We sell packing cells to warehouses and food plants under our own brand, and have the machines built under contract.
We need a six-axis collaborative robot arm on a lift column, with a vacuum gripper, to pack and stack cartons beside people.

1. Volume: 6,000 a year.
2. Reach 1,300 mm. Payload 12.5 kg at the tool face, gripper included, held for as long as needed anywhere in that reach.
3. Daily work: cartons of up to 8 kg, with tops from 220 × 200 mm, picked from above.
4. The lift raises the arm's foot by at least 800 mm. The column is bolted to the floor.
5. Joint speeds of at least 100°/s at base and shoulder and 160°/s beyond. Base and wrists turn at least 320° each way, the elbow 140°.
6. Our cabinet supplies the arm with 48 V DC, 615 W at most.
7. Tools fit ISO 9409-1-50-4-M6. The foot fits our stands: four M8 screws on Ø170, and two 8 mm pins on the same circle, midway between screws. It stays within Ø240, its connector included.
8. When power fails, every joint must hold. No single electronic fault may leave a joint driven. We will certify to ISO 10218-1.
9. Dusty halls with some splashing, up to 40 °C: IP54.
10. Two people lift the arm onto its column: 40 kg at most, without gripper.
11. A fitter changes any joint on site with hand tools in two hours.
12. The arm must feel a carton touch down, by force measured at the tool face.
13. Works cost: 9,000 euros for the arm, without lift and gripper.
14. The maker has machining, sheet metal, welding, printing, moulding and electronics assembly. Its suppliers cover forgings, castings of every kind, pressings, extrusions, rubber, gears, motors, springs, heat treatment and coating.

## Design

**What 12.5 kg at 1,300 mm asks of each axis**

Stretched out level, the payload puts 12.5 × 9.81 × 1.30 = 160 N m on the shoulder. The arm's own weight adds an estimated 125, so the shoulder must hold 285 N m. At the elbow the payload gives 12.5 × 9.81 × 0.69 = 85 N m, and about 132 with the forearm.

The daily carton is easier. With 8 kg under a 2.6 kg gripper, tool down, the shoulder sees 10.6 × 9.81 × 1.33 + 125 = 263 N m and the elbow about 122. The first wrist, with the full payload 200 mm in front of the tool face, sees 12.5 × 9.81 × 0.34 = 42 N m, and a little more from its own links. The base carries no weight moment, but must swing the payload's 12.5 × 1.30² = 21 kg m² and the arm.

**Three joint sizes for six axes**

The links are 612.7 and 571.55 mm, and the second wrist adds 119.85: 1,304 mm in all. Each joint is a closed module with motor, reducer, brake and drive board, and a hollow shaft for the wires.

One size everywhere would be simplest to buy. But the shoulder's motor and reducer weigh 4.05 kg and the wrist's 0.74, so three large wrists would add 9.9 kg some 1.18 m out, or 115 N m. Six sizes would need six sets of tools. Three sizes do it, with barrels of Ø151 for base and shoulder, Ø117 for the elbow and Ø91 for the wrists. The elbow's module can't serve the shoulder: it lasts at 147 N m.

**Motor against reducer, axis by axis**

All reducers are hollow strain wave units of 101:1. I allow 75% efficiency.

- Base and shoulder: 4.2 N m × 101 × 0.75 = 318 N m lasting, from a motor stack of 30 mm. One of 26 mm gives 3.64 N m, or 276 at the joint, 9 short of the shoulder's hold at full stretch. The reducer's 281 is an average over turning, and a still hold at 285 is well under its 433. The peak is set at 330.
- Elbow: 1.95 × 101 × 0.75 = 147 N m, from a stack of 23 mm; 20 mm would last at 128, under the 132 needed. The reducer's average is 140. Peak 150, under 204.
- Wrists: the motor could give 57 N m, but the reducer's average is 51, so the joint is rated at 49. Peak 56, under 70.

Crossed roller bearings, Ø142, Ø110 and Ø80 outside, take the tilting loads; their ratings are still to be confirmed with the supplier. At the shoulder, 330 N m at 120°/s would be 690 W. The lasting 318 N m would still be 666 W, before any loss. The controller therefore never asks for peak torque and top speed together, and slows the shoulder under heavy load. It also keeps the average load while turning within the reducers' 281 and 140 N m.

**Holding the arm without breaking the gears**

A three-armed steel star sits on each motor shaft. When power drops, a spring lifts an 8 mm pin between its arms; a solenoid holds the pin down in service. A star fixed to the shaft would stop a rotor at 2,020 rpm dead. So the star is clamped between friction washers and slips at 4.3, 1.9 or 0.7 N m, which is 430, 190 or 70 N m at the joint. A lining that grips 40% harder, with the gear's friction added (1.4 / 0.75), gives about 810, 358 and 132, still just under the reducers' momentary 841, 369 and 143. That leaves 3 to 8% on assumed friction, so the slip torques must be measured, new and worn, before release.

The price is free travel. The next arm may be a third of a motor turn away, 1.2° at the joint or 27 mm at full reach. That drop can crush a hand, so a spring-applied disc brake with the same slip torques, which grips at any angle, must replace pin and star; its room and heat have to be worked out.

**Seams that a fitter can open**

Axial screws need a flange that stands proud of the skin: about 9 mm all round for an M5 head, so Ø169 on a Ø151 arm. Instead, the six large and medium seams have sixteen face teeth, drawn together by two clamp halves with two tangential screws. One tooth is wider, so a seam closes in one position only. The wrist seams are a Ø81 spigot in a collar with eight radial M3 screws. A rubber band covers each seam.

**Castings, tubes and lids at 6,000 arms a year**

A large housing turned from solid would start as an 8 kg bar, before its side branch is counted. At 36,000 housings a year, the cost aim decides for gravity die castings in A356 round a sand core, heat treated and machined only at seats, ends and holes. The elbow bend is made the same way.

The straight links are extruded 6063 tubes, Ø110 × 3 and Ø86 × 2.5, welded to turned 6061 ends. The worst brake stops give 810,000 / 26,300 = 31 MPa and 358,000 / 13,300 = 27 MPa in them, against a yield of about 65 where welding softens 6063-T6. The welds' fatigue is still to be worked out. The welds lie 30 mm behind the seam bands, so heat doesn't soften the clamped necks.

Foot, output flanges and rear plates are turned aluminium. Lids are moulded in a PC/ASA blend with 2 mm walls and 3.5° of draft. Their shoulder screws stop on the metal, so tightening doesn't load the plastic.

**Dust, splashes and heat**

Each joint has three lip seals and a foam gasket under its lid. PTFE slide rings let the rubber bands run against turning housings. There are no vents, so in the three arm joints an aluminium bridge leads the power transistors' heat into the rear plate.

**Feeling a carton touch down**

The tool flange, in 7075, is also the force sensor. Four beams, 8 × 8 mm, join its hub to its rim and carry eight silicon gauges. In front it has the standard Ø63 boss, Ø31.5 recess and four M6 threads on Ø50.

**What is bought**

Reducers, frameless motors, bearings, seals, encoders and solenoids come from catalogues or are made to order. So do lift and gripper. The lift has 900 mm of stroke and 1,000 N; arm and payload weigh 46.7 kg, or 458 N. The gripper has sixteen Ø40 cups in four switched rows. On a small carton two rows work, and at 0.6 bar they hold 8 × 61 = 490 N, six times an 8 kg carton's weight.

**Wires through turning joints**

Seven harness sections run from foot to tool, each with earth, two supply wires and a screened pair. Through the joints they pass cable tubes of 16 mm bore, 12 mm in the wrists, with length to twist. Their plugs go through one behind the other. A tie at each end keeps pull and twist off the crimps.

The gripper's cable runs outside under four straps, so it can be changed without opening a joint. Its slack lies in a loop on the floor, held by a clip on the column's base.

**Assembly and service**

Motor, shaft and rear plate go in from the lid's side; reducer and output flange from the other. Brake, encoders and board follow. Modules are then joined from the foot outward, wires are plugged in, and bands and lids close the arm. To change a joint, the fitter takes off lids, unplugs the harness, rolls back the bands and opens the seams.

**Check against the brief**

1. Volume: the processes suit 6,000 a year.
2. Reach: met, 1,304 mm. Payload: torque met for a lasting hold at full stretch, where shoulder and elbow need 285 and 132 N m and last at 318 and 147. That covers a tenth more, 314 and 145 N m, for the disc brakes' weight and the estimated links. At 285 N m the shoulder's winding gives off about 1.5 × 17.1² × 0.15 = 66 W; how hot the closed joint gets at 40 °C must be worked out. In the worst motion I estimate 350 and 171 N m, over the peaks of 330 and 150, so the controller eases acceleration there.
3. Cartons: 263 and about 122 N m against the reducers' averages of 281 and 140, a thin margin at the shoulder that rests on estimated link weights; to be checked with the disc brakes' weight. Two rows of cups cover 114 × 183 mm.
4. Lift: met, 900 mm, with four Ø18 holes for floor bolts. Whether its guides bear the arm's tilting moment is to be confirmed with the supplier.
5. Speed: met, 120 and 180°/s, though not at peak torque, and missed where the shoulder raises the full payload at full stretch: there the supply allows 615 × 0.75 / 285 = 1.62 rad/s, or 93°/s at most. 100°/s takes 663 W, and the winding's loss on top, so the buyer must be asked for a stronger supply or a lower speed there; no answer is in yet. Turning range: met by the joints, 360° and, at the elbow, 160°. How far base and wrists turn before the gripper or its outside cable gets in the way is to be tested.
6. Supply: met at 48 V and 615 W, by the controller's limit.
7. Interfaces: met as drawn; the foot is Ø190, and its connector reaches 108 mm from the axis, of 120 allowed. The cable's plug isn't in the model; the buyer must say whether it counts.
8. Holding: met by brake torque, 430, 190 and 70 N m against 285, 132 and some 42, but missed by the free travel. A second processor can cut torque and drop the brake by itself; fault behaviour and certification are to be tested. The solenoid starts with only 2 N, against 0.7 N of spring, so the motor must first take the arm's weight off the pin; release on warm joints is to be tested.
9. IP54 and 40 °C: to be tested.
10. Mass: met as drawn, 34.2 kg; the disc brakes may add 5.8 kg at most.
11. Joint change in two hours: to be tested.
12. Touch-down sensing: to be tested.
13. Cost: not costed. Three joint sizes, cast housings and extruded tubes serve it. Quotes for reducers, motors and castings must settle it.
14. Making: met; castings, extrusions, rubber, springs and coating come from suppliers, and the rest is the maker's own work or bought.

Two other compromises remain: the outside cable can snag, and its loop needs clear floor beside the column. People can trip over that loop, so a spring cable reel on the column must take up the slack; its pull and length are not yet known.

Not yet in the model that follows, and each holding up its release:

- the disc brakes
- the cable reel

design.py (build123d, millimetres) builds the pieces and their assembly, and ends with product, the parts list, where each made piece names the folder of its shop programs. Part 1 of 4:

FILE: design.py
"""Six-axis collaborative arm, 1300 mm reach and 12.5 kg payload, on its lift column with a vacuum gripper."""

import math
from collections import defaultdict
from types import SimpleNamespace

from build123d import *


# ---------------------------------------------------------------- axes and pose
SHOULDER_HEIGHT = 180.7
SHOULDER_OFFSET = 176
UPPER_ARM = 612.7
ELBOW_OFFSET = 136.7
FOREARM = 571.55
WRIST_1_OFFSET = 134.85
WRIST_2_OFFSET = 119.85
TOOL_OFFSET = 116.55
BASE_TURN = -140
SHOULDER_TURN = -28.6  # from upright
ELBOW_TURN = -77.3  # from straight
WRIST_1_TURN = -25.4
WRIST_2_TURN = 91.3
WRIST_3_TURN = -13
FOOT_TURN = 24
COLUMN_TURN = -53
RATIO = 101  # 200 and 202 teeth, flexspline held

# ---------------------------------------------------------------- fits and fasteners
PLAY = 0.02  # off the radius of a pilot
PRESS, SLIP = 0.005, 0.005  # on the radius: a ball bearing is tight on its shaft and slides in its bore
LEAD = 0.4  # lead-in chamfer
CLEARANCE_HOLE = {2.5: 2.9, 3: 3.4, 4: 4.5, 5: 5.5, 6: 6.6, 8: 8.5}
PITCH = {2.5: 0.45, 3: 0.5, 4: 0.7, 5: 0.8, 6: 1, 8: 1.25}
CAP_HEAD = {2.5: (4.5, 2), 3: (5.5, 2.5), 4: (7, 3), 5: (8.5, 4), 6: (10, 5), 8: (13, 6)}  # diameter, key
SUNK_HEAD, SUNK_HOLE = 6.72, 3.2  # ISO 10642 M3

# ---------------------------------------------------------------- seams between modules
FLANK = math.tan(math.radians(30))  # of teeth and clamp
TEETH = 16
TOOTH_BASE, TOOTH_HEIGHT, WIDE_TOOTH, POCKET_ROOT = 8, 1.7, 5, 2.2
RELIEF = 0.2  # between the teeth, so that only their flanks bear
WIDE_POCKET = WIDE_TOOTH + 1.6  # the wide tooth only clocks the seam: its flanks stand 0.4 clear, and the fifteen equal teeth bear
NECK_WIDTH, CLAMP_GAP, CLAMP_ROOM = 2, 4, 0.5
# The tangential screws, class 12.9, are tightened to 7 and 3.5 N m (8.5 and 5.2 kN), which keeps the teeth shut in a brake stop
# Radii of lip, neck, bore and the teeth's inner end; the tangential screws' size, place and length; where the counterbore's thin lip is cut away
LARGE_SEAM = SimpleNamespace(name="Large", r=75.5, width=13, rubber=1, lip=62.5, neck=59.5, bore=53, teeth=55.5,
                             screw=5, screw_r=68, screw_seat=7, screw_length=20, trim=(71.5, 13.5))
MEDIUM_SEAM = SimpleNamespace(name="Medium", r=58.5, width=12, rubber=1, lip=47.5, neck=45, bore=40, teeth=42.5,
                              screw=4, screw_r=52.2, screw_seat=6, screw_length=16, trim=(55, 9.5))
# A spigot in a collar, with radial screws
SMALL_SEAM = SimpleNamespace(name="Small", r=45.5, width=9.5, rubber=1.5, collar=8.5, spigot=40.5, bore=37.5, screws=8, screw_z=4.5,
                             head_r=43.85, thread=6.5)
NECK_ROOM = 1  # between a wrist's output flange and the mouth of the housing that it turns in
SLIDE_RING, SLIDE_COLLAR = 0.5, 2.3  # PTFE, between the rubber and the turning housing
STRETCH, RING_NIP = 0.3, 0.25  # a seam ring is drawn so far into its seat, and into the shoulder on each side
# The rubber alone holds a slide ring on the turning housing: collar and clamp end 0.5 short of it, and their lengths stray by 0.35 in all

# ---------------------------------------------------------------- joint modules
# A module's origin is where barrel and branch cross; z runs to the lid, x along the branch.
BEARING_WIDTH, RING_WALL = 7, 1.9  # thin section ball bearings
SEAL_WIDTH, SEAL_GRIP = 4, 0.2
BRIM, PILOT, CAM_WEB, FLEX_WALL = 3, 1.5, 4, 0.6  # of the reducer
PLATE, PLATE_PILOT = 7.5, 2  # rear plate
PLATE_SCREW_TURN, STANDOFF_TURN, PIN_TURN = 15, 90, 45
LEAD_SLOT, LEAD_SLOT_Y = 8, -8  # the motor leads' way through the rear plate
# Heights above the rear plate
STAR_Z, STAR, LINING, WASHER, NUT = 3.2, 2, 0.5, 0.8, 3
STAR_SPRING_Z = STAR_Z + STAR + LINING + WASHER
HUB_TOP = STAR_Z - LINING - WASHER
BOARD_Z, BOARD, READER, READ_GAP, ENCODER = 20, 1.6, 2.5, 0.7, 5
MOTOR_RING_Z = BOARD_Z - READER - READ_GAP - ENCODER
OUTPUT_RING_Z = BOARD_Z + BOARD + READER + READ_GAP
NUT_PITCH, KEYWAY, KEYWAY_DEPTH, STAR_ARMS, STAR_ARM, STAR_CORNER = 0.75, 4, 1.1, 3, 7, 1
PIN_D, PIN_PLAY, PIN_FOOT, PIN_HOLLOW, PIN_STROKE = 8, 0.03, -6, 5.7, 2.5
PIN_TOP = STAR_Z + STAR - PIN_STROKE
ROD_D, ROD_OFFSET, ROD_ROOM, ROD_HOLE = 2.5, 3, 0.8, 5.5  # the solenoid's rod stands outward of the pin's axis, so that the star's arms reach past that axis
GUIDE_D, GUIDE_FLANGE, GUIDE_FLOOR, GUIDE_PRESS = 10, 12, -6.5, 0.015
SPRING_D, SPRING_WIRE, SPRING_COILS, SPRING_FREE = 4.5, 0.4, 10, 10.5  # 1.6 N with the pin down, 0.7 N with it up, which a hot solenoid still overcomes
SPRING_FITTED = PIN_FOOT + PIN_HOLLOW - GUIDE_FLOOR
SOLENOID_D = 15
BRIDGE_LENGTH, BRIDGE_LAND, BRIDGE_SHELF, BRIDGE_SCREWS, THERMAL_PAD = 42, 6.8, 8, 20, 2.5  # the MOSFETs' heat bridge
STUD, GROMMET_LIP = 5, 1
TUBE_PLAY, TUBE_PRESS = 0.02, 0.02  # ground off the cable tube's radius, and its grip in the flange
TUBE_ROOM = 0.5  # all round the cable tube, which stands free in the motor shaft and runs 0.2 off its axis at most
RING_TRAVEL = 1.2  # each way on the cable tube, to set the output encoder's gap; the lengths that make the gap stray by 0.9 in all
CAM_SEAL_Z = -3  # the floor of the inner seal's groove, from the circular spline's face
SOCKET_PITCH, SOCKET_HEIGHT, BUS_PITCH, EARTH_Y, POWER_Y, BUS_Y = 3.5, 8, 2, -8, -1, 7
WIRE, WIRES, LAY, WIRE_BEND = 2.2, 4, 2.3, 7  # the harness: its wires lie side by side
TIE_WIDTH, TIE_BAND, TIE_FOOT, TIE_HOLE, TIE_BARB = 2.5, 1, (4, 7), 3, 0.4
TIE_HEIGHT = SOCKET_HEIGHT + WIRE_BEND
POWER_PINS = (EARTH_Y, POWER_Y - SOCKET_PITCH / 2, POWER_Y + SOCKET_PITCH / 2)  # earth, 48 V and 0 V, along the sockets
SOCKET_PIN = {3.5: 1.5, 5: 2}  # by pitch
SOCKET_TURN = {"branch": 0, "tube": 120, "motor": 270}
READER_TURN, READER_PLAN = 180, (6, 9)
GASKET, GASKET_GAP = 2.5, 1.8  # closed-cell foam, squeezed by a third at 0.15 MPa: about 40 N on each lid screw
LID_WALL, LID_DRAFT, LID_BEAD, LID_SKIRT = 2, 3.5, 1.7, 1
LID_FILLET = LID_WALL / 2  # where the screws' pillars meet wall and crown
# A lid screw's shoulder stops on a spot face sunk into the housing's rim, so its torque neither loads the plastic nor sets the squeeze
LID_SHOULDER, LID_HOLE, LID_SPOT, LID_SINK, LID_THREAD = 4, 4.3, 4.5, 1.5, 5
LID_HEAD = 6

# What stands behind the motor: journal, cable tube, brake and board
# The nested wave washers press harder than the reducer's thrust (210 N at most, 70 at the wrists), and stand 1 mm clear of solid
BIG_END = SimpleNamespace(name="Arm", journal=25, bearing=37, ring_seat=23.5, washer=35, tube=18, pin_r=28, star_hub=19.5,
                          encoder=38, board=92, standoff_r=39, socket_r=28, notch=42, amps=16, motor_pitch=5, motor_amps=30, lead=2.2,
                          preload_count=3, preload_sheet=0.5, preload_height=2.5, preload_free=2.9, preload_newtons=95,
                          spring_sheet=0.7, spring_free=1.3, spring_fitted=1, spring_newtons=210)
SMALL_END = SimpleNamespace(name="Wrist", journal=20, bearing=32, ring_seat=18.5, washer=28, tube=14, pin_r=24, star_hub=16,
                            encoder=32, board=79, standoff_r=31.5, socket_r=23, notch=34, amps=12, motor_pitch=3.5, motor_amps=16, lead=1.6,
                            preload_count=2, preload_sheet=0.35, preload_height=1.8, preload_free=2.8, preload_newtons=50,
                            spring_sheet=0.5, spring_free=0.9, spring_fitted=0.7, spring_newtons=80)


def module(**sizes):
    """A module's sizes, with the stations along its axis that follow from them."""
    m = SimpleNamespace(**sizes)
    m.r = m.seam.r
    m.seat = m.spline_z + m.spline_width + 1 + m.roller_width + BRIM  # the reducer's seat
    m.shaft_z = m.spline_z + 6.5 + CAM_WEB
    m.bearing_z = m.seat + 1.5 + SEAL_WIDTH
    m.stack_z = m.bearing_z + BEARING_WIDTH + 2
    m.rear_z = m.stack_z + m.stack + 1
    m.plate_z = m.rear_z + m.winding
    m.can_z = m.plate_z + PLATE_PILOT
    m.top = m.plate_z + PLATE
    m.nut_z = m.top + STAR_SPRING_Z + m.end.spring_fitted + (m.star_springs - 1) * m.end.spring_sheet
    m.floor = m.seat + 3 * m.screw + 3  # of the room round the motor
    m.flange_z = -m.nose - (m.seam.width if m.seam is SMALL_SEAM else m.seam.width / 2 + SLIDE_RING)
    m.tube_z = m.spline_z - m.flange_web + 1
    m.tube_length = m.top + OUTPUT_RING_Z + ENCODER + RING_TRAVEL - m.tube_z
    return m


# rim and crown: height on the axis and slope of the lid's seat and top
# motor_torque: lasting and peak; gear_torque: at 2000 rpm, largest average, repeated peak and momentary
# rated is within the motor's lasting torque x 101 x 0.75, and at the wrists within the reducer's largest average torque too
# In the arm's joints it is for a still hold; the controller keeps the average over turning within the reducer's
# coil: N m for each ampere rms, and ohms and millihenries between two leads
# lid_screws: each one's place, and the length of its shoulder
LARGE = module(
    name="Large", shell="Large", seam=LARGE_SEAM, end=BIG_END, nose=81, branch=81.5, rim=(58, 19), crown=(92, 6), crotch=3,
    lid_round=7, lid_r=68, lid_screws={30: 15, 90: 30, 150: 45, 210: 45, 270: 30, 330: 15},
    wall=4.5, gusset=83, frame=32, bore=142, ring_pcd=132, race=114, spline=110, spline_pcd=100, pitch_d=82, screw=5, screws=12,
    spline_z=-78, spline_width=14, roller_width=23, ring_screw=35, flange_screw=30, flange_grip=4, flange_web=9,
    journal=40, bearing=52, shaft_seal=47, cam_pcd=30, cam_screw=(4, 10), cam_seal=(42, 52),
    stator=94, air_gap=68, rotor=50, stack=30, winding=6, can=114, plate_pcd=104, plate_screw=(4, 14), coil=(0.22, 0.15, 0.3),
    star_springs=2, motor_torque=(4.2, 10), gear_torque=(178, 281, 433, 841), rated=318, peak=330, speed=120, reducer_grams=2850, motor_grams=1200)
MEDIUM = module(
    name="Medium", shell="Medium", seam=MEDIUM_SEAM, end=BIG_END, nose=64.5, branch=61, rim=(38, 25), crown=(68, 11), crotch=2.5,
    lid_round=7, lid_r=52, lid_screws={45: 15, 135: 35, 225: 35, 315: 15},
    wall=4, gusset=56, frame=25, bore=110, ring_pcd=102, race=88, spline=85, spline_pcd=77, pitch_d=63, screw=4, screws=12,
    spline_z=-62, spline_width=10, roller_width=20, ring_screw=30, flange_screw=25, flange_grip=4, flange_web=8,
    journal=30, bearing=42, shaft_seal=37, cam_pcd=25, cam_screw=(3, 8), cam_seal=(35, 42),
    stator=76, air_gap=55, rotor=38, stack=23, winding=5.5, can=92, plate_pcd=84, plate_screw=(3, 12), coil=(0.14, 0.21, 0.3),
    star_springs=1, motor_torque=(1.95, 5.1), gear_torque=(87, 140, 204, 369), rated=147, peak=150, speed=180, reducer_grams=1350, motor_grams=590)
SMALL_SIZES = dict(
    name="Small", seam=SMALL_SEAM, end=SMALL_END, branch=51.85, rim=(29, 22), crown=(53, 7), crotch=1.2,
    lid_round=6, lid_r=39.5, lid_screws={60: 15, 180: 30, 300: 15},
    wall=3.5, gusset=50, frame=17, bore=80, ring_pcd=74, race=62, spline=60, spline_pcd=54, pitch_d=43, screw=3, screws=12,
    spline_z=-57.5, spline_width=6.5, roller_width=16, ring_screw=25, flange_screw=20, flange_grip=5.5, flange_web=9.5,
    journal=25, bearing=37, shaft_seal=32, cam_pcd=20, cam_screw=(2.5, 8), cam_seal=(28, 35),
    stator=60, air_gap=43, rotor=30, stack=13, winding=4.5, can=71.5, plate_pcd=65.5, plate_screw=(3, 12), coil=(0.14, 0.8, 0.6),
    star_springs=1, motor_torque=(0.75, 2), gear_torque=(31, 51, 70, 143), rated=49, peak=56, speed=180, reducer_grams=520, motor_grams=220)
SMALL = module(shell="Small", nose=WRIST_2_OFFSET - SMALL_SIZES["branch"] - SMALL_SEAM.width, **SMALL_SIZES)
LONG = module(shell="Long", nose=WRIST_1_OFFSET - SMALL_SIZES["branch"] - SMALL_SEAM.width, **SMALL_SIZES)  # wrist 1
STOCK = 1.2  # on the castings' machined faces

# ---------------------------------------------------------------- foot, tubes, elbow bend
FOOT_D, FOOT_RIM, FOOT_CONE, FOOT_ROOM = 190, 24, 79, 142
FOOT_BLENDS = [(LARGE_SEAM.r, FOOT_CONE, 25)]
FOOT_HEIGHT = SHOULDER_HEIGHT + LARGE.flange_z
FOOT_PCD, SCALLOP_R, SCALLOP_AT = 170, 22, 99
FOOT_EDGE = 0.5  # the round on the edges of scallops and spot face
FOOT_DOWEL, FOOT_DOWEL_HOLE, FOOT_DOWEL_DEPTH, FOOT_SLOT = 8, 8.03, 9, 2  # a slip fit on the m6 pins
INLET_Z, INLET_THREAD, INLET_FACE, INLET_SEAT = 44, 20, 38, 82  # the spot face takes a 24 mm socket
FOOT_CEILING = FOOT_HEIGHT - 18
FOOT_STUD_R, FOOT_TIE_TURN, FOOT_EARTH_TURN, FOOT_THREAD = 60, 90, 135, 7  # the harness tie's post and the earth screw, under the ceiling
EYE, EYE_REACH, LUG, LUG_REACH = 1.5, 8, 0.8, 13  # thickness of the tie's eye and of the earth lug, and from their screws to the wires
UPPER_TUBE_D, UPPER_TUBE_WALL = 110, 3
FOREARM_TUBE_D, FOREARM_TUBE_WALL = 86, 2.5
TUBE_SPIGOT, WELD_PLAY, WELD_BACK = 8, 0.15, 30  # the weld lies so far behind the seam ring that the clamp's neck stays hard
TONGUE, TONGUE_LENGTH, TONGUE_PLAY = 12, 3, 0.05  # two opposite tongues on each faced end of a tube clock its end piece; the weld covers them
# Tube ends: the straight rim and the cone behind the seam ring, and the blend from the cone into the tube
RIM_BLEND = 2
SHOULDER_CONE = SimpleNamespace(seam=LARGE_SEAM, tube=UPPER_TUBE_D, wall=UPPER_TUBE_WALL, rim=3, cone=19, blend=12)
UPPER_CUFF = SimpleNamespace(seam=MEDIUM_SEAM, tube=UPPER_TUBE_D, wall=UPPER_TUBE_WALL, rim=2, cone=4, blend=6)
FOREARM_CONE = SimpleNamespace(seam=MEDIUM_SEAM, tube=FOREARM_TUBE_D, wall=FOREARM_TUBE_WALL, rim=2, cone=14, blend=10)
WRIST_CUFF = SimpleNamespace(seam=SMALL_SEAM, tube=FOREARM_TUBE_D, wall=FOREARM_TUBE_WALL, rim=2, cone=7, blend=20)
for e in (SHOULDER_CONE, UPPER_CUFF, FOREARM_CONE, WRIST_CUFF):
    e.start = e.seam.width if e.seam is SMALL_SEAM else e.seam.width / 2
    e.length = e.start + WELD_BACK
    e.notch = e.length - TONGUE_LENGTH - WELD_PLAY
    e.blends = [(e.tube / 2, e.start + e.rim + e.cone, e.blend), (e.seam.r, e.start + e.rim, RIM_BLEND)]
BEND_RADIUS = ELBOW_OFFSET + MEDIUM.flange_z - MEDIUM_SEAM.width / 2
BEND_BRANCH, BEND_WALL = 67, 4
UPPER_START = LARGE.branch + LARGE_SEAM.width / 2
UPPER_STOP = UPPER_ARM - MEDIUM.branch - MEDIUM_SEAM.width / 2
FOREARM_START = BEND_BRANCH + MEDIUM_SEAM.width / 2
FOREARM_STOP = FOREARM - SMALL.branch
UPPER_TUBE_LENGTH = UPPER_STOP - UPPER_START - SHOULDER_CONE.length - UPPER_CUFF.length
FOREARM_TUBE_LENGTH = FOREARM_STOP - FOREARM_START - FOREARM_CONE.length - WRIST_CUFF.length

# ---------------------------------------------------------------- tool end; z runs back from the tool face
# ISO 9409-1-50-4-M6
TOOL_BOSS, TOOL_BOSS_HEIGHT, TOOL_PCD, TOOL_RECESS, TOOL_RECESS_DEPTH, TOOL_DOWEL, TOOL_THREAD = 63, 6.5, 50, 31.5, 6.2, 6, 9
TOOL_D, TOOL_COUNTERSINK = 90, 7
TOOL_BACK = TOOL_OFFSET + SMALL.flange_z
SENSOR_DISC, SENSOR_Z, SENSOR_TOP, SENSOR_HUB, SENSOR_RIM, BEAM, SENSOR_PCD = 14, 18, 26, 28, 55, 8, 70
O_RING_Z, O_RING_BORE, O_RING_CORD = 10, 60, 2
TOOL_BOARD_D, TOOL_STANDOFF, TOOL_STANDOFF_R, TOOL_TIE_R, TOOL_NOTCH = 75, 8, 32, 11, 29
TOOL_STANDOFF_TURN, SENSOR_THREAD = 90, 7
TOOL_PAD, TOOL_PAD_TURN = (7, 24), 150  # leads the 24 V converter's loss into the sensor's rim, and so into the body
TOOL_BOARD_TOP = SENSOR_TOP + TOOL_STANDOFF + BOARD
TOOL_SOCKET_TURN = {"harness": 180, "port": 270, "gauges": 0}
TOOL_SOCKET_R = {"harness": 28.5, "port": 24, "gauges": 24}
TOOL_TIE_HEIGHT = SOCKET_HEIGHT - 1.5  # the wires leave these plugs sideways
SIGNAL_PITCH, SIGNAL_HEIGHT, GAUGE_R, GAUGE, GAUGE_SIZE = 1.25, 5, 21, 0.3, 4
PORT_Z, PORT_FLAT, PORT_WIDTH = 36, 42.5, 15.5  # the M8 port looks to -y; its flat takes a 10 mm socket

# ---------------------------------------------------------------- gripper, straps, column
CHANGER_D, CHANGER_HEIGHT, CHANGER_GRIP = 71, 14, 5
GRIPPER_LENGTH, GRIPPER_WIDTH, GRIPPER_CORNER, GRIPPER_WAIST = 246, 184, 14, 5.5
GRIPPER_TOP, GRIPPER_SEAM, GRIPPER_BOTTOM, GRIPPER_SHIFT = -23, -32, -79, 33
EXHAUST = Pos(GRIPPER_SHIFT + 4 - GRIPPER_LENGTH / 2, 0, GRIPPER_SEAM - 15) * Rot(0, -90, 0)
CUP_D, CUP_HEIGHT, CUP_PITCH = 40, 31, (74, 47.5)
CUP_THREAD, AIR_WAY = (9.73, 0.907, 7.5), 4  # G1/8
GALLERY_Z, VALVE_D, VALVE_Y = -62, 12, 14  # each row of cups has a gallery and a valve of its own
CARTON, CARTON_SHIFT, CARTON_WALL = (216, 191, 200), (26, 5), 3
TAPE_WIDTH, TAPE_LEG, TAPE = 50, 58, 0.3  # thickness
PLUG_X, PLUG_Z, PLUG_BOOT = 75, 9, 18  # the gripper cable's angled plug
STRAP_WIDTH, STRAP, GRIPPER_CABLE = 22, 2, 7
UPPER_STRAPS, FOREARM_STRAPS = (228, 423), (153, 333)
UPPER_CABLE_TURN, FOREARM_CABLE_TURN = 40, 194
# The gripper's cable where it hangs free: points and directions
WRIST_LOOP = [((PLUG_X, PLUG_BOOT, GRIPPER_TOP + PLUG_Z), (0, 1, 0)), ((78, 50, 17), (0, 0, 1)), ((64, 18, 47), (-0.3, -1, 0.1)), ((8, -60, 27), (-1, 0, -0.9)),
              ((-56, -4, -15), (0, 1, -0.05)), ((0, 90, -11), (1, 0, 0)), ((92, 52, -2), (0.8, -1, 0.4)), ((125, 8, 38), (0.8, -0.4, 0.6))]
ELBOW_LOOP = [((95, -38, 58), (-1, -0.3, 0.2)), ((-17, -99, 70), (-1, -1, 0)), ((-36, -196, 70), (0.6, -1, 0)), ((98, -243, 68), (1, 0, 0)),
              ((190, -192, 62), (0, 1, 0)), ((86, -137, 57), (-1, 0.15, 0)), ((-50, -143, 55), (-1, -0.3, 0.1))]
HANGING = [("upper arm", (-170, -40, 1130), (-0.6, 0.3, -1)), ("shoulder link", (-200, -45, 957), (0, 0, -1)), ("foot", (-226, -50, 596), (-0.05, 0, -1)),
           ("foot", (-211, -69, 273), (0.15, -0.2, -1))]
SERVICE_LOOP_R, SERVICE_LOOP_Y = 250, -210  # its slack for lift, base and shoulder lies loose on the floor beside the column's base
CABLE_RAMP, TAIL_BEND = 120, 70  # its run from the floor up to the base's top, and its bend toward the control box
CLIP_X, CLIP_Y, CLIP_SCREW, CLIP_THREAD = -170, -150, (5, 20), 12  # the P-clip on the column's base, which holds the loop's fixed end
CLIP_WIDTH, CLIP_SHEET, CLIP_BEND, CLIP_GAP = 12, 0.8, 1.5, 0.2  # its steel band
CLIP_HOLE, CLIP_REACH, CLIP_LEG = 5.3, 12, 18  # the screw's hole, and from the cable to the screw and to the legs' end
LINER, LINER_WIDTH, LINER_LIP, LINER_RUN, LINER_ARC = 1.5, 14.4, 2, 4.4, 278  # its rubber
CLIP_SPACER_D, CLIP_SPACER = 10, 10  # lifts the screw's head above the clip's eye, for the driver; tightened to 3 N m
COLUMN_HEIGHT, COLUMN_PLATE, COLUMN_BAND, COLUMN_COLLAR = 850, 14, 10, 7
COLUMN_BUTTON, COLUMN_BUTTON_Z = 14, 804
COLUMN_COVER, COLUMN_COVER_RISE = 150, 4  # the outer section's front cover reaches up into its collar
COLUMN_D, COLUMN_TOPS, COLUMN_FLAT, COLUMN_GROOVES = (298, 272, 246), (692, 762), 10, 84
COLUMN_WALL, COLUMN_BASE, STAGE_STROKE, STAGE_OUT = 6, (490, 325, 20), 450, 60
COLUMN_BOX, COLUMN_DUCT = (56, 70, 60), (30, 10)  # the terminal box behind the column, and the duct in the base that leads its wires under the stages
COLUMN_INLET = Pos(COLUMN_FLAT - COLUMN_D[0] / 2 - COLUMN_BOX[0], 0, COLUMN_BASE[2] + COLUMN_BOX[2] / 2) * Rot(0, -90, 0)
CLIP_SEAT = (CLIP_X + CLIP_REACH, CLIP_Y, COLUMN_BASE[2])
CLIP_EYE = CLIP_SHEET + LINER + GRIPPER_CABLE / 2  # the cable's axis above the base


# ================================================================ helpers
def corners(points):
    """A closed (r, z) outline; a third number chamfers that corner."""
    out = []
    for before, (r, z, *size), after in zip([points[-1], *points], points, [*points[1:], points[0]]):
        if not size:
            out.append((r, z))
            continue
        for other in (before, after):
            share = size[0] / math.dist((r, z), other[:2])
            out.append((r + (other[0] - r) * share, z + (other[1] - z) * share))
    return out


def section(points, plane=Plane.XZ, blends=()):
    """The face of an (r, z) outline, to be revolved; blends: (r, z, radius) of the corners that are rounded."""
    face = Face(Wire.make_polygon(corners(points)))
    for r, z, radius in blends:
        face = face.fillet_2d(radius, [face.vertices().sort_by_distance((r, z, 0))[0]])
    return plane * face


BRANCH_PLANE = Plane(origin=(0, 0, 0), x_dir=(0, 0, -1), z_dir=(0, -1, 0))  # (r, x) outlines about the branch


def turned(points):
    with BuildPart() as piece:
        revolve(section(points), Axis.Z)
    return piece.part


def band(inner, outer, z0, z1):
    return [(inner, z0), (outer, z0), (outer, z1), (inner, z1)]


def polar(r, degrees, z=0.0):
    return (r * math.cos(math.radians(degrees)), r * math.sin(math.radians(degrees)), z)


def circle_of(d, count, z=0.0, start=0.0):
    return [polar(d / 2, start + 360 * k / count, z) for k in range(count)]


def height_on(slope, x):
    return slope[0] + x * math.tan(math.radians(slope[1]))


def slanted(slope, lift=0.0):
    """The plane of a lid's rim or crown."""
    a = math.radians(slope[1])
    return Plane(origin=(0, 0, slope[0] + lift), x_dir=(math.cos(a), 0, math.sin(a)), z_dir=(-math.sin(a), 0, math.cos(a)))


def oval(r, slope, lift=0.0):
    """Where a barrel of radius r meets a slanted plane."""
    return slanted(slope, lift) * Face(Wire([Edge.make_ellipse(r / math.cos(math.radians(slope[1])), r)]))


def radial_places(r, z):
    """The screws of a wrist seam, each with its z pointing outward."""
    return [Rot(0, 0, 360 * (k + 0.5) / SMALL_SEAM.screws) * Pos(r, 0, z) * Rot(0, 90, 0) for k in range(SMALL_SEAM.screws)]


# ================================================================ seams
def lip(s):
    """A clamped end from its mating face, z = 0, to the edge of the seam ring."""
    root = s.width / 2 - NECK_WIDTH
    return [(s.lip, 0), (s.lip, root - (s.lip - s.neck) * FLANK), (s.neck, root), (s.neck, s.width / 2)]


def male_face(s, blank):
    """The z of a male end's face: between its teeth, or over them on the turned blank."""
    return 0 if s is SMALL_SEAM else -TOOTH_HEIGHT if blank else RELIEF


def tooth_outline(extra, pocket):
    """A tooth or its pocket across the ring: along the rim, and depth."""
    half, apex = (TOOTH_BASE + extra) / 2, TOOTH_BASE / 2 * FLANK
    if not pocket:
        root, tip = half + RELIEF / FLANK, half - TOOTH_HEIGHT / FLANK
        return Face(Wire.make_polygon([(-root, -RELIEF), (root, -RELIEF), (tip, TOOTH_HEIGHT), (-tip, TOOTH_HEIGHT)]))
    floor = apex - POCKET_ROOT * (math.hypot(1, FLANK) - 1)
    bottom = [(half - floor / FLANK, floor), (floor / FLANK - half, floor)] if extra else [(0, apex)]
    vee = Face(Wire.make_polygon([(-half - 1, -FLANK), (half + 1, -FLANK), *bottom]))
    return vee.fillet_2d(POCKET_ROOT, [v for v in vee.vertices() if v.Y > 1])


def tooth_ring(s, pocket=False):
    """The face teeth below z = 0, or the pockets that take them; one is wider and clocks the seam."""
    start, wider = s.bore - 2, WIDE_POCKET if pocket else WIDE_TOOTH
    with BuildPart() as ring:
        for k in range(TEETH):
            out = Vector(polar(1, 360 * k / TEETH))
            across = Plane(origin=out * start, x_dir=out.cross(Vector(0, 0, 1)), z_dir=out)
            extrude(across * tooth_outline(wider * (k == 0), pocket), amount=s.lip + 1 - start, dir=out)
        if not pocket:
            revolve(section(band(s.teeth, s.lip, -TOOTH_HEIGHT - 1, 1)), Axis.Z, mode=Mode.INTERSECT)
    return ring.part


def countersinks():
    """The holes of a wrist seam's collar."""
    hole = [(0, -4.5), (SUNK_HOLE / 2, -4.5), (SUNK_HOLE / 2, (SUNK_HOLE - SUNK_HEAD) / 2), (SUNK_HEAD / 2 + 0.4, 0.4), (0, 0.4)]
    with BuildPart() as holes:
        with Locations(*radial_places(SMALL_SEAM.head_r, SMALL_SEAM.screw_z)):
            add(turned(hole))
    return holes.part


def clamp_profile(s):
    side, inner, bottom = s.width / 2 - CLAMP_ROOM, s.neck + CLAMP_ROOM, s.lip + CLAMP_ROOM
    mouth, floor = (s.width / 2 - NECK_WIDTH - (r - s.neck) * FLANK for r in (inner, bottom))
    return [(inner, -side), (s.r - s.rubber, -side), (s.r - s.rubber, side), (inner, side),
            (inner, mouth), (bottom, floor), (bottom, -floor), (inner, -mouth)]


def clamp_thread(s):
    return s.screw_length - s.screw_seat - CLAMP_GAP / 2 + 1.5


def clamp_half(s):
    with BuildPart() as half:
        revolve(section(clamp_profile(s)), Axis.Z, 180)
        split(bisect_by=Plane.ZX.offset(CLAMP_GAP / 2))
        with BuildSketch(Plane.ZX):
            with Locations((0, s.screw_r)):
                Circle(CLEARANCE_HOLE[s.screw] / 2)
        extrude(amount=s.screw_seat, mode=Mode.SUBTRACT)
        with BuildSketch(Plane.ZX.offset(s.screw_seat)):
            with Locations((0, s.screw_r)):
                Circle(CAP_HEAD[s.screw][0] / 2 + 0.25)
        extrude(amount=s.r, mode=Mode.SUBTRACT)
        with BuildSketch():
            with Locations(s.trim):
                RectangleRounded(s.r, s.r, CLAMP_GAP / 2, align=(Align.MIN, Align.MIN))
        extrude(amount=s.width, both=True, mode=Mode.SUBTRACT)
        with BuildSketch(Plane.ZX):
            with Locations((0, -s.screw_r)):
                Circle(s.screw / 2)
        extrude(amount=CLAMP_GAP / 2 + clamp_thread(s), mode=Mode.SUBTRACT)
    return half.part


def seam_ring_profile(s):
    z0, z1 = (0, s.width - SLIDE_RING) if s is SMALL_SEAM else (-s.width / 2, s.width / 2)
    return band(s.r - s.rubber - STRETCH, s.r, z0 - RING_NIP, z1 + RING_NIP)


def make_large_clamp_half():
    return clamp_half(LARGE_SEAM)


def make_medium_clamp_half():
    return clamp_half(MEDIUM_SEAM)


def make_large_seam_ring():
    return turned(seam_ring_profile(LARGE_SEAM))


def make_medium_seam_ring():
    return turned(seam_ring_profile(MEDIUM_SEAM))


def make_small_seam_ring():
    return turned(seam_ring_profile(SMALL_SEAM))


def slide_ring_profile():
    return band(SMALL_SEAM.spigot + 0.2, SMALL_SEAM.r, 0, SLIDE_RING)


def collared_ring_profile(m):
    """The slide ring of a clamped seam; its collar centres it in the housing's mouth."""
    collar = m.bore / 2 + 0.2
    return [(collar - 1, 0), (m.r, 0), (m.r, SLIDE_RING), (collar, SLIDE_RING), (collar, SLIDE_COLLAR, LEAD), (collar - 1, SLIDE_COLLAR)]


def make_slide_ring():
    return turned(slide_ring_profile())


def make_large_slide_ring():
    return turned(collared_ring_profile(LARGE))


def make_medium_slide_ring():
    return turned(collared_ring_profile(MEDIUM))


# ================================================================ housings
def branch_blend(m):
    """The branch from its end back into the barrel, with the soft mitre between them."""
    def ring(point):
        spots = [point(2 * math.pi * k / 48) for k in range(48)]
        return Wire([Edge.make_spline(spots, periodic=True, parameters=list(range(49)))])

    def skin(a, t):
        y, z = math.sin(a), -math.cos(a)
        wrap = math.asin(0.9 * y) / math.asin(0.9) * math.radians(88)
        end = Vector(m.branch, m.r * y, m.r * z)
        mitre = Vector(m.r * math.hypot(z, 0.2 * y), m.r * y, m.r * z)
        root = Vector((m.r - 0.25) * math.cos(wrap), (m.r - 0.25) * math.sin(wrap), (m.r + m.crotch + 0.16 * m.r * y * y) * z)
        return end * (1 - t) ** 2 + mitre * 2 * t * (1 - t) + root * t * t

    rings = [ring(lambda a: skin(a, k / 6)) for k in range(7)]
    hidden = ring(lambda a: Vector(-0.2 * m.r, 0.5 * m.r * math.sin(a), -0.5 * m.r * math.cos(a)))
    return Solid(Shell([Face(rings[0]), *Shell.make_loft(rings).faces(), *Shell.make_loft([rings[-1], hidden], True).faces(), Face(hidden)]))


def lid_spots(m):
    return [polar(m.lid_r, turn)[:2] for turn in m.lid_screws]


def housing_room(m):
    """What the core leaves on the lid's side of the web: the room round the motor can and in the branch."""
    inner, high, boss = m.r - m.wall, 2 * m.r, m.bearing / 2 + 2.8
    trough, boss_top = m.stack_z - m.winding - 2, m.bearing_z + BEARING_WIDTH - 0.5
    can = [(0, m.floor), (m.can / 2 + 0.6, m.floor), (m.can / 2, m.can_z + STOCK), (0, m.can_z + STOCK)]
    with BuildPart() as room:
        revolve(section(band(0, inner, m.floor, high)), Axis.Z)
        revolve(section([(0, 0), (inner - 1, 0), (inner - 1, m.branch - 5, 3), (0, m.branch - 5)], BRANCH_PLANE), Axis.X)
        with Locations((m.r, 0, m.floor)):  # the gusset between reducer pocket and branch
            Box(2 * m.r, m.gusset, m.r, align=(Align.CENTER, Align.CENTER, Align.MAX), mode=Mode.SUBTRACT)
        revolve(section(band(0, m.seam.bore, 0, high), BRANCH_PLANE), Axis.X)
        revolve(section([(0, -high), (m.r + 0.3, -high), (m.r + 0.3, m.floor, 3), (0, m.floor)]), Axis.Z, mode=Mode.SUBTRACT)
        revolve(section(can), Axis.Z, mode=Mode.SUBTRACT)
        with BuildSketch(Plane.XY.offset(m.floor - 1)):  # ribs for the lid screws
            for turn in m.lid_screws:
                with Locations(Rot(0, 0, turn) * Pos(m.lid_r + m.r / 2, 0)):
                    SlotCenterToCenter(m.r, 6.6 if m.seam is SMALL_SEAM else 8)
        extrude(amount=high, mode=Mode.SUBTRACT)
        with Locations((0, 0, m.floor - 1)):  # webs from the ribs to the can
            with PolarLocations((m.can / 2 + m.lid_r) / 2 - 1, len(m.lid_screws), min(m.lid_screws)):
                Box(m.lid_r - m.can / 2 + 2, 5, m.can_z - m.floor, align=(Align.CENTER, Align.CENTER, Align.MIN), mode=Mode.SUBTRACT)
        revolve(section([(0, m.seat - 2 * STOCK), (m.journal / 2 - 1, m.seat - 2 * STOCK), (m.bearing / 2 - 3, boss_top), (boss, boss_top),
                         (boss + 0.3, trough, 1), (m.stator / 2 - 2, trough, 1), (m.stator / 2 - 1.8, m.stack_z + STOCK),
                         (m.stator / 2 - 1, m.can_z + 2 * STOCK), (0, m.can_z + 2 * STOCK)]), Axis.Z)
    return room.part


def pocket_profile(m):
    """The seats of output seal and reducer, bored from the output side."""
    step = m.spline_z + 0.5 + SEAL_WIDTH
    return [(m.r + 1, -m.nose), (m.bore / 2 + 0.5, -m.nose, LEAD), (m.bore / 2 + 0.5, step), (m.bore / 2, step), (m.bore / 2, m.seat), (0, m.seat)]


def can_profile(m):
    """The seats of rear plate, stator, front bearing and shaft seal, bored from the lid's side."""
    seat, mouth = m.bearing / 2 + SLIP, m.bearing_z + BEARING_WIDTH
    return [(m.can / 2 + 0.3, m.can_z), (m.stator / 2 + PLAY, m.can_z, LEAD), (m.stator / 2 + PLAY, m.stack_z), (seat + 1, m.stack_z),
            (seat + 1, mouth), (seat, mouth - 1), (seat, m.bearing_z), (m.shaft_seal / 2, m.bearing_z, LEAD), (m.shaft_seal / 2, m.seat + 1),
            (m.journal / 2 + 1.5, m.seat + 1), (m.journal / 2 + 1.5, m.seat - 2)]


def branch_profile(s, x):
    """The end that takes the next module, beyond the skin's edge at x."""
    if s is SMALL_SEAM:
        return [(s.spigot, x), (s.r - s.rubber, x), (s.r - s.rubber, x + s.collar), (s.spigot, x + s.collar, LEAD)]
    return [(s.bore, x), (s.bore, x + s.width / 2), *((r, x + s.width / 2 - z) for r, z in lip(s))]


def branch_place(s, x):
    """The seam's own frame on a branch: z points out of the mating face."""
    return Pos(x if s is SMALL_SEAM else x + s.width / 2, 0, 0) * Rot(0, 90, 0)


def ring_thread(m):
    return m.ring_screw - m.roller_width - BRIM + 1.5


def plate_thread(m):
    return m.plate_screw[1] - PLATE + PLATE_PILOT + 1.5


def lid_spot_face(m, x):
    return height_on(m.rim, x) - LID_SINK


def housing(m):
    s = m.seam
    with BuildPart() as case:
        with Locations((0, 0, -m.nose)):
            Cylinder(m.r, m.nose + 1.5 * m.r, rotation=(0, 0, 180), align=(Align.CENTER, Align.CENTER, Align.MIN))
        add(branch_blend(m))
        split(bisect_by=slanted(m.rim), keep=Keep.BOTTOM)
        add(housing_room(m), mode=Mode.SUBTRACT)
        revolve(section([*pocket_profile(m), (0, -m.nose - 1), (m.r + 1, -m.nose - 1)]), Axis.Z, mode=Mode.SUBTRACT)
        revolve(section([*can_profile(m), (0, m.seat - 2), (0, m.can_z + 3), (m.can / 2 + 0.3, m.can_z + 3)]), Axis.Z, mode=Mode.SUBTRACT)
        revolve(section(branch_profile(s, m.branch), BRANCH_PLANE), Axis.X)
        with Locations(branch_place(s, m.branch)):
            add(countersinks() if s is SMALL_SEAM else tooth_ring(s, pocket=True), mode=Mode.SUBTRACT)
        with BuildSketch(Plane.XY.offset(m.seat)):
            with PolarLocations(m.ring_pcd / 2, m.screws):
                Circle(m.screw / 2)
        extrude(amount=ring_thread(m), mode=Mode.SUBTRACT)
        with BuildSketch(Plane.XY.offset(m.can_z)):
            with PolarLocations(m.plate_pcd / 2, 4, PLATE_SCREW_TURN):
                Circle(m.plate_screw[0] / 2)
        extrude(amount=-plate_thread(m), mode=Mode.SUBTRACT)
        with Locations(*[(x, y, height_on(m.rim, x)) for x, y in lid_spots(m)]):
            CounterBoreHole(1.5, LID_SPOT / 2, LID_SINK, LID_SINK + LID_THREAD + 1.5)
    return case.part


def make_large_housing():
    return housing(LARGE)


def make_medium_housing():
    return housing(MEDIUM)


def make_small_housing():
    return housing(SMALL)


def make_long_housing():
    return housing(LONG)


# ================================================================ lids
def lid_seats(m):
    """Where each lid screw's head bears, and the length of its shoulder."""
    return [((x, y, lid_spot_face(m, x) + length), length) for (x, y), length in zip(lid_spots(m), m.lid_screws.values())]


def dome(m, inset, lift, turn=0):
    r, draft, reach = m.r + 0.3 - inset, math.tan(math.radians(LID_DRAFT)), height_on(m.rim, m.r) - m.rim[0]
    with BuildPart() as solid:
        with Locations((reach * draft, 0, m.rim[0])):  # off the axis, so that its slanted rim is centred
            Cone(r + 2 * reach * draft, r - 2 * reach * draft, 4 * reach, rotation=(0, 0, turn))
        split(bisect_by=slanted(m.crown, -inset), keep=Keep.BOTTOM)
        fillet(solid.faces().sort_by(Axis.Z)[-1].edges(), m.lid_round - inset)
        split(bisect_by=slanted(m.rim, lift))
    return solid.part


def notch(r, z, reach=20):
    """A screw recess in plan: round about the screw, and open outward."""
    side = Vector(polar(r, 105))
    far = side + Vector(polar(reach, 15))
    back, near = Vector(far.X, -far.Y), Vector(side.X, -side.Y)
    edges = [Edge.make_three_point_arc(near, (-r, 0), side), Edge.make_line(side, far), Edge.make_line(far, back), Edge.make_line(back, near)]
    return Pos(0, 0, z) * Face(Wire(edges))


def lid_room(m):
    """The inside of a lid, less the pillars round its screws."""
    bore = LID_HOLE / 2 + 0.1
    pillars = [(Pos(seat) * Rot(0, 0, turn), length) for turn, (seat, length) in zip(m.lid_screws, lid_seats(m))]
    with BuildPart() as room:
        add(dome(m, LID_WALL, GASKET_GAP - 0.5, min(m.lid_screws)))
        for at, length in pillars:
            extrude(at * notch(5.1, 14), amount=length + 18, dir=(0, 0, -1), taper=0.7, mode=Mode.SUBTRACT)
        mouth = room.faces().sort_by(SortBy.AREA)[-1]
        flanks = [room.faces().sort_by_distance((x, y, height_on(m.rim, x) + 8))[0] for x, y in lid_spots(m)]
        fillet([edge for flank in flanks for edge in flank.edges() if edge not in mouth.edges()], LID_FILLET)
        for at, length in pillars:
            revolve(at * section([(0, -length - 2), (bore + 0.009 * length, -length - 2), (bore, -2.5), (0, -2.5)]), Axis(at.position, (0, 0, 1)))
        split(bisect_by=slanted(m.rim, -LID_SKIRT))
        loft([oval(m.r + 0.45, m.rim, -LID_SKIRT - 1), oval(m.r + 0.3, m.rim, GASKET_GAP)])
    return room.part


def lid_skin(m):
    with BuildPart() as skin:
        add(dome(m, 0, GASKET_GAP))
        loft([oval(m.r + LID_BEAD, m.rim, -LID_SKIRT), oval(m.r + LID_BEAD - 0.2, m.rim, GASKET_GAP + 0.8), oval(m.r - 1, m.rim, GASKET_GAP + 2.8)], ruled=True)
        for turn, (seat, _) in zip(m.lid_screws, lid_seats(m)):
            at = Pos(seat) * Rot(0, 0, turn)
            extrude(at * notch(3.7, 14), amount=14, dir=(0, 0, -1), taper=1.5, mode=Mode.SUBTRACT)
            with Locations(seat):
                Cylinder(LID_HOLE / 2, 5, mode=Mode.SUBTRACT)
    return skin.part


def lid(m):
    with BuildPart() as cover:
        add(lid_skin(m))
        add(lid_room(m), mode=Mode.SUBTRACT)
    return cover.part


def lid_gasket(m):
    """Drawn flat and unsqueezed; it lies on the housing's slanted rim, and its eyes hug the screws' shoulders."""
    long = 1 / math.cos(math.radians(m.rim[1]))
    spots = [(x * long, y) for x, y in lid_spots(m)]
    with BuildPart() as gasket:
        with BuildSketch():
            Ellipse(m.r * long, m.r)
            Ellipse((m.r - 3.5) * long, m.r - 3.5, mode=Mode.SUBTRACT)
            with Locations(*spots):
                Circle(5.2)
                Ellipse(LID_HOLE / 2 * long, LID_SHOULDER / 2, mode=Mode.SUBTRACT)
        extrude(amount=GASKET)
    return gasket.part


def make_large_lid():
    return lid(LARGE)


def make_medium_lid():
    return lid(MEDIUM)


def make_small_lid():
    return lid(SMALL)


def make_large_lid_gasket():
    return lid_gasket(LARGE)


def make_medium_lid_gasket():
    return lid_gasket(MEDIUM)


def make_small_lid_gasket():
    return lid_gasket(SMALL)


# ================================================================ made pieces inside a module
def flange_thickness(m):
    return m.spline_z - m.flange_z


def flange_recess(m):
    """Radius and depth of the recess in an output flange's outer face."""
    return (22 if m.seam is SMALL_SEAM else m.seam.teeth), flange_thickness(m) - m.flange_web


def flange_counterbore(m):
    """Diameter and depth; the heads lie 1 mm or more under the mating face."""
    return CAP_HEAD[m.screw][0] + 0.5, flange_thickness(m) - m.flange_grip

def seal_groove(m):
    """Radii and floor of the groove for the seal on the wave generator's nose."""
    return m.end.tube / 2 + 3, m.cam_seal[1] / 2, flange_thickness(m) + CAM_SEAL_Z


def flange_profile(m, blank=False):
    """From the mating face, z = 0, to the reducer."""
    s, top, pilot, tube = m.seam, flange_thickness(m), m.pitch_d / 2 + 2 - PLAY, m.end.tube / 2
    seat = tube - TUBE_PLAY - TUBE_PRESS
    (recess, depth), face = flange_recess(m), male_face(s, blank)
    if s is SMALL_SEAM:
        neck, step = m.bore / 2 + 0.5 - NECK_ROOM, s.width - 0.2
        rim = [(s.spigot - PLAY, 0, LEAD), (s.spigot - PLAY, step), (neck, step), (neck, top, 0.3)]
    else:
        rim = [(s.lip, face), *lip(s)[1:3], (s.neck, top, 0.3)]
    return [(tube - 1, depth, LEAD), (recess, depth), (recess, face), *rim, (pilot, top), (pilot, top + PILOT, LEAD),
            (seat, top + PILOT, LEAD), (seat, depth + 1), (tube - 1, depth + 1)]


def spigot_threads():
    s = SMALL_SEAM
    with BuildPart() as holes:
        with Locations(*radial_places(s.spigot, s.screw_z)):
            Cylinder(1.5, 2 * s.thread)
    return holes.part


def output_flange(m):
    counterbore, depth = flange_counterbore(m)
    with BuildPart() as flange:
        revolve(section(flange_profile(m)), Axis.Z)
        revolve(section(band(*seal_groove(m), flange_thickness(m) + PILOT)), Axis.Z, mode=Mode.SUBTRACT)
        with Locations(Rot(180, 0, 0)):
            with PolarLocations(m.spline_pcd / 2, m.screws):
                CounterBoreHole(CLEARANCE_HOLE[m.screw] / 2, counterbore / 2, depth)
        if m.seam is SMALL_SEAM:
            add(spigot_threads(), mode=Mode.SUBTRACT)
        else:
            add(tooth_ring(m.seam))
    return flange.part


def cam_thread(m):
    return m.cam_screw[1] - CAM_WEB + 1.2


def nut_thread(m):
    """From the run-out of the brake nut's thread to the shoulder that the encoder ring stops on."""
    return m.top + STAR_Z + STAR + 0.2, m.top + MOTOR_RING_Z


def shaft_profile(m, stock=0.0):
    e, step = m.end, RING_WALL - stock
    front, rear, bore, rotor = m.journal / 2 + PRESS + stock, e.journal / 2 + PRESS + stock, e.tube / 2 + TUBE_ROOM, m.rotor / 2 - PLAY
    shoulder, (run_out, ring_z), end = m.bearing_z + BEARING_WIDTH, nut_thread(m), m.top + MOTOR_RING_Z + ENCODER
    return [(bore, m.shaft_z), (front, m.shaft_z, LEAD), (front, shoulder), (front + step, shoulder), (front + step, shoulder + 0.7),
            (rotor + 1.5, shoulder + 0.7), (rotor + 1.5, m.stack_z), (rotor, m.stack_z), (rotor, m.rear_z - 1, 0.3),
            (rear + step, m.rear_z - 1), (rear + step, m.rear_z), (rear, m.rear_z),
            (rear, run_out - 0.6), (e.journal / 2, run_out), (e.journal / 2, ring_z, 0.3), (e.ring_seat / 2 - PLAY, ring_z),
            (e.ring_seat / 2 - PLAY, end, 0.3), (bore, end)]


def motor_shaft(m):
    with BuildPart() as shaft:
        revolve(section(shaft_profile(m)), Axis.Z)
        with Locations((0, 0, m.shaft_z)):
            with PolarLocations(m.cam_pcd / 2, 4):
                Cylinder(m.cam_screw[0] / 2, 2 * cam_thread(m), mode=Mode.SUBTRACT)
        with BuildSketch(Plane.YZ.offset(KEYWAY_DEPTH - m.end.journal / 2)):  # for the friction washers' tabs and the encoder's set screw
            SlotCenterPoint((0, m.top + BOARD_Z), (0, m.top + HUB_TOP - 0.5), KEYWAY)
        extrude(amount=-2 * KEYWAY_DEPTH, mode=Mode.SUBTRACT)
    return shaft.part


def plate_profile(m):
    seat, pilot, hole = m.end.bearing / 2 + SLIP, m.stator / 2, m.end.journal / 2 + RING_WALL + 1
    hub, floor = seat + 2.5, m.rear_z + BEARING_WIDTH + m.end.preload_height
    return [(seat, m.rear_z + 0.5, LEAD), (hub, m.rear_z + 0.5, 0.3), (hub, m.plate_z), (pilot, m.plate_z, LEAD), (pilot, m.can_z),
            (m.can / 2, m.can_z, 0.3), (m.can / 2, m.top, 0.3), (hole, m.top, 0.3), (hole, floor), (seat, floor)]


def lead_slot_x(m):
    return (m.stator + m.air_gap) / 4


def rear_plate(m):
    with BuildPart() as plate:
        revolve(section(plate_profile(m)), Axis.Z)
        with Locations((0, 0, m.top)):
            with PolarLocations(m.plate_pcd / 2, 4, PLATE_SCREW_TURN):
                Hole(CLEARANCE_HOLE[m.plate_screw[0]] / 2)
            with PolarLocations(m.end.standoff_r, 3, STANDOFF_TURN):
                Hole(1.5)
            with PolarLocations(m.end.pin_r, 1, PIN_TURN):
                Hole(GUIDE_D / 2)
            if m.end is BIG_END:
                with Locations(*bridge_spots()):
                    Hole(1.5)
            with Locations((lead_slot_x(m), LEAD_SLOT_Y)):
                Hole(LEAD_SLOT / 2)
                Box(m.r, LEAD_SLOT, 3 * PLATE, align=(Align.MIN, Align.CENTER, Align.CENTER), mode=Mode.SUBTRACT)
    return plate.part


def cable_tube_profile(m):
    bore, r = m.end.tube / 2 - 1, m.end.tube / 2 - TUBE_PLAY
    return [(bore, 0), (r, 0, 0.3), (r, m.tube_length, 0.3), (bore, m.tube_length)]


def cable_tube(m):
    return turned(cable_tube_profile(m))


def spacer_profile(m):
    bore, length, rim = m.end.journal / 2 + 0.05, m.top + HUB_TOP - m.rear_z - BEARING_WIDTH, m.end.washer / 2
    return [(bore, 0, 0.3), (bore + 1.8, 0), (bore + 1.8, length - 1.3), (rim, length - 1.3), (rim, length, 0.3), (bore, length, 0.3)]


def rod_r(e):
    return e.pin_r + ROD_OFFSET


def brake_star(e):
    """The straight flank of an arm meets the pin square on: 160 N and 930 MPa at the shoulder's slip torque."""
    tip = rod_r(e) - ROD_D / 2 - ROD_ROOM
    with BuildPart() as star:
        with BuildSketch() as plan:
            Circle(e.star_hub)
            with PolarLocations(tip, STAR_ARMS):
                Rectangle(tip, STAR_ARM)
            with Locations(Rot(0, 0, 180)):
                Circle(tip, mode=Mode.INTERSECT)
            for r, radius in ((e.star_hub, 2), (tip, STAR_CORNER)):
                fillet([v for v in plan.vertices() if abs(math.hypot(v.X, v.Y) - r) < 0.01], radius)
            Circle(e.journal / 2 + 0.15, mode=Mode.SUBTRACT)
        extrude(amount=STAR)
    return star.part


def friction_washer(e):
    """Its tab lies in the shaft's keyway, so that the slip is always on the lining."""
    with BuildPart() as washer:
        with BuildSketch() as plan:
            Circle(e.washer / 2)
            Circle(e.journal / 2 + 0.1, mode=Mode.SUBTRACT)
            with Locations((KEYWAY_DEPTH - 0.15 - e.journal / 2, 0)):
                Rectangle(2.5, KEYWAY - 0.3, align=(Align.MAX, Align.CENTER))
            fillet([v for v in plan.vertices() if abs(v.Y) > 1], 0.3)
        extrude(amount=WASHER)
    return washer.part


def pin_profile(stock=0.0):
    """From the rear plate's top face. A hard cup over its spring, which rises between the star's arms; the solenoid's rod only pushes on its top."""
    r, hollow, seat = PIN_D / 2 - PIN_PLAY + stock, SPRING_D / 2 + 0.15, PIN_FOOT + PIN_HOLLOW
    return [(0, seat), (hollow, seat), (hollow, PIN_FOOT), (r, PIN_FOOT, 0.3), (r, PIN_TOP, 0.3), (0, PIN_TOP)]


def guide_profile():
    """A vented cup that carries the pin right up to the star, and seats its spring."""
    r, bore = GUIDE_D / 2 + GUIDE_PRESS, PIN_D / 2
    return [(1, -PLATE), (r, -PLATE, LEAD), (r, 0), (GUIDE_FLANGE / 2, 0), (GUIDE_FLANGE / 2, PIN_TOP, 0.3),
            (bore, PIN_TOP, 0.3), (bore, GUIDE_FLOOR), (1, GUIDE_FLOOR)]


def mosfet_row(e):
    """The y of the six MOSFETs on the board's underside."""
    return 12 - socket_r(e, "motor")


def bridge_spots(z=0.0):
    return [(side * BRIDGE_SCREWS / 2, mosfet_row(BIG_END) - BRIDGE_LAND / 2 - 3, z) for side in (-1, 1)]


def bridge_profile():
    """(y, z) from the rear plate's top face: a leg outside the star, and a head that leans in under the MOSFETs."""
    inner, outer, top = mosfet_row(BIG_END) + BRIDGE_LAND / 2, mosfet_row(BIG_END) - BRIDGE_LAND / 2, BOARD_Z - THERMAL_PAD
    back, front = outer - 6, 1 - rod_r(BIG_END)
    return [(back, 0, LEAD), (front, 0, LEAD), (front, STAR_Z + STAR + 0.5), (inner, BRIDGE_SHELF + 2), (inner, top, LEAD), (outer, top, LEAD),
            (outer, BRIDGE_SHELF), (back, BRIDGE_SHELF, LEAD)]


def make_heat_bridge():
    with BuildPart() as bridge:
        extrude(section(bridge_profile(), Plane.YZ), amount=BRIDGE_LENGTH / 2, both=True)
        with Locations(*bridge_spots(BRIDGE_SHELF)):
            Hole(CLEARANCE_HOLE[3] / 2)
    return bridge.part


def socket_r(e, kind):
    return {"motor": e.board / 2 - 6, "branch": e.socket_r, "tube": e.encoder / 2 + 3 + WIRE_BEND}[kind]


def tie_places(e):
    """A tie grips each lead one bend behind its plugs, so that neither twist nor weight reaches the crimps."""
    return [Rot(0, 0, SOCKET_TURN[kind]) * Pos(socket_r(e, kind) + side * WIRE_BEND, 0) for kind, side in (("branch", 1), ("tube", -1))]


def reader_r(e):
    return e.encoder / 2 - READER_PLAN[0] / 2


def drive_board(e):
    with BuildPart() as board:
        with BuildSketch():
            Circle(e.board / 2)
            Circle(e.tube / 2 + 1, mode=Mode.SUBTRACT)
            with Locations((e.notch + 10, 0)):  # the wires pass here
                RectangleRounded(20, 24, 2, mode=Mode.SUBTRACT)
            if e is SMALL_END:
                with Locations(*lid_spots(SMALL)):
                    Circle(6.5, mode=Mode.SUBTRACT)
            with PolarLocations(e.standoff_r, 3, STANDOFF_TURN):
                Circle(1.6, mode=Mode.SUBTRACT)
            with PolarLocations(rod_r(e), 1, PIN_TURN):
                Circle(ROD_HOLE / 2, mode=Mode.SUBTRACT)
            with Locations(*tie_places(e)):
                Circle(TIE_HOLE / 2, mode=Mode.SUBTRACT)
            for kind, turn in SOCKET_TURN.items():
                pitch, pins = (e.motor_pitch, (-e.motor_pitch, 0, e.motor_pitch)) if kind == "motor" else (SOCKET_PITCH, POWER_PINS)
                with Locations(*[Rot(0, 0, turn) * Pos(socket_r(e, kind), y) for y in pins]):
                    Circle(SOCKET_PIN[pitch] / 2, mode=Mode.SUBTRACT)
        extrude(amount=BOARD)
    return board.part


def make_large_output_flange():
    return output_flange(LARGE)


def make_medium_output_flange():
    return output_flange(MEDIUM)


def make_small_output_flange():
    return output_flange(SMALL)


def make_long_output_flange():
    return output_flange(LONG)


def make_large_motor_shaft():
    return motor_shaft(LARGE)


def make_medium_motor_shaft():
    return motor_shaft(MEDIUM)


def make_small_motor_shaft():
    return motor_shaft(SMALL)


def make_large_rear_plate():
    return rear_plate(LARGE)


def make_medium_rear_plate():
    return rear_plate(MEDIUM)


def make_small_rear_plate():
    return rear_plate(SMALL)


def make_large_cable_tube():
    return cable_tube(LARGE)


def make_medium_cable_tube():
    return cable_tube(MEDIUM)


def make_small_cable_tube():
    return cable_tube(SMALL)


def make_large_brake_hub():
    return turned(spacer_profile(LARGE))


def make_medium_brake_hub():
    return turned(spacer_profile(MEDIUM))


def make_small_brake_hub():
    return turned(spacer_profile(SMALL))


def make_arm_brake_star():
    return brake_star(BIG_END)


def make_wrist_brake_star():
    return brake_star(SMALL_END)


def make_arm_friction_washer():
    return friction_washer(BIG_END)


def make_wrist_friction_washer():
    return friction_washer(SMALL_END)


def make_brake_pin_guide():
    return turned(guide_profile())


def make_brake_pin():
    return turned(pin_profile())


def make_brake_spring():
    return turned(band(SPRING_D / 2 - SPRING_WIRE, SPRING_D / 2, 0, SPRING_FITTED))


def make_arm_drive_board():
    return drive_board(BIG_END)


def make_wrist_drive_board():
    return drive_board(SMALL_END)


# ================================================================ foot, tubes, elbow bend
def foot_profile():
    s = LARGE_SEAM
    return [(FOOT_ROOM / 2, 0, 1), (FOOT_D / 2, 0, 1), (FOOT_D / 2, FOOT_RIM), (s.r, FOOT_CONE), (s.r, FOOT_HEIGHT - s.width / 2),
            *((r, FOOT_HEIGHT - z) for r, z in reversed(lip(s))), (s.bore, FOOT_HEIGHT), (s.bore, FOOT_CEILING, 2),
            (FOOT_ROOM / 2 - 3, FOOT_CEILING, 2), (FOOT_ROOM / 2, FOOT_HEIGHT - 30)]


INLET = Pos(0, INLET_SEAT, INLET_Z) * Rot(-90, 0, 0)
# Under the ceiling: z points down, x to the foot's axis
FOOT_POST, FOOT_EARTH = (Rot(0, 0, turn) * Pos(FOOT_STUD_R, 0, FOOT_CEILING) * Rot(0, 180, 0) for turn in (FOOT_TIE_TURN, FOOT_EARTH_TURN))
FOOT_STUDS = ((FOOT_POST, 3), (FOOT_EARTH, 4))


def foot_body():
    with BuildPart() as foot:
        revolve(section(foot_profile(), blends=FOOT_BLENDS), Axis.Z)
        with Locations((0, 0, FOOT_HEIGHT)):
            add(tooth_ring(LARGE_SEAM, pocket=True), mode=Mode.SUBTRACT)
        with BuildSketch(Plane.XY.offset(FOOT_RIM + 1)):
            with PolarLocations(SCALLOP_AT, 4, 45):
                Circle(SCALLOP_R)
        extrude(amount=FOOT_HEIGHT, mode=Mode.SUBTRACT)
        with PolarLocations(FOOT_PCD / 2, 4, 45):
            Hole(CLEARANCE_HOLE[8] / 2)
        with BuildSketch():  # dowel hole and slot
            with Locations((-FOOT_PCD / 2, 0)):
                Circle(FOOT_DOWEL_HOLE / 2)
            with Locations((FOOT_PCD / 2, 0)):
                SlotCenterToCenter(FOOT_SLOT, FOOT_DOWEL_HOLE)
        extrude(amount=FOOT_DOWEL_DEPTH, mode=Mode.SUBTRACT)
        with Locations(INLET * Pos(0, 0, 12)):
            CounterBoreHole(INLET_THREAD / 2, INLET_FACE / 2, 12, 30)
        for place, d in FOOT_STUDS:
            with Locations(place):
                Hole(d / 2, FOOT_THREAD)
    return foot.part


def foot_cut_outs(foot):
    """The outlines of the four scallops and of the connector's spot face in the foot's cone."""
    return foot.faces().filter_by(GeomType.CONE).sort_by(SortBy.AREA)[-1].inner_wires()


def make_foot():
    with BuildPart() as foot:
        add(foot_body())
        fillet(foot_cut_outs(foot).edges(), FOOT_EDGE)
    return foot.part
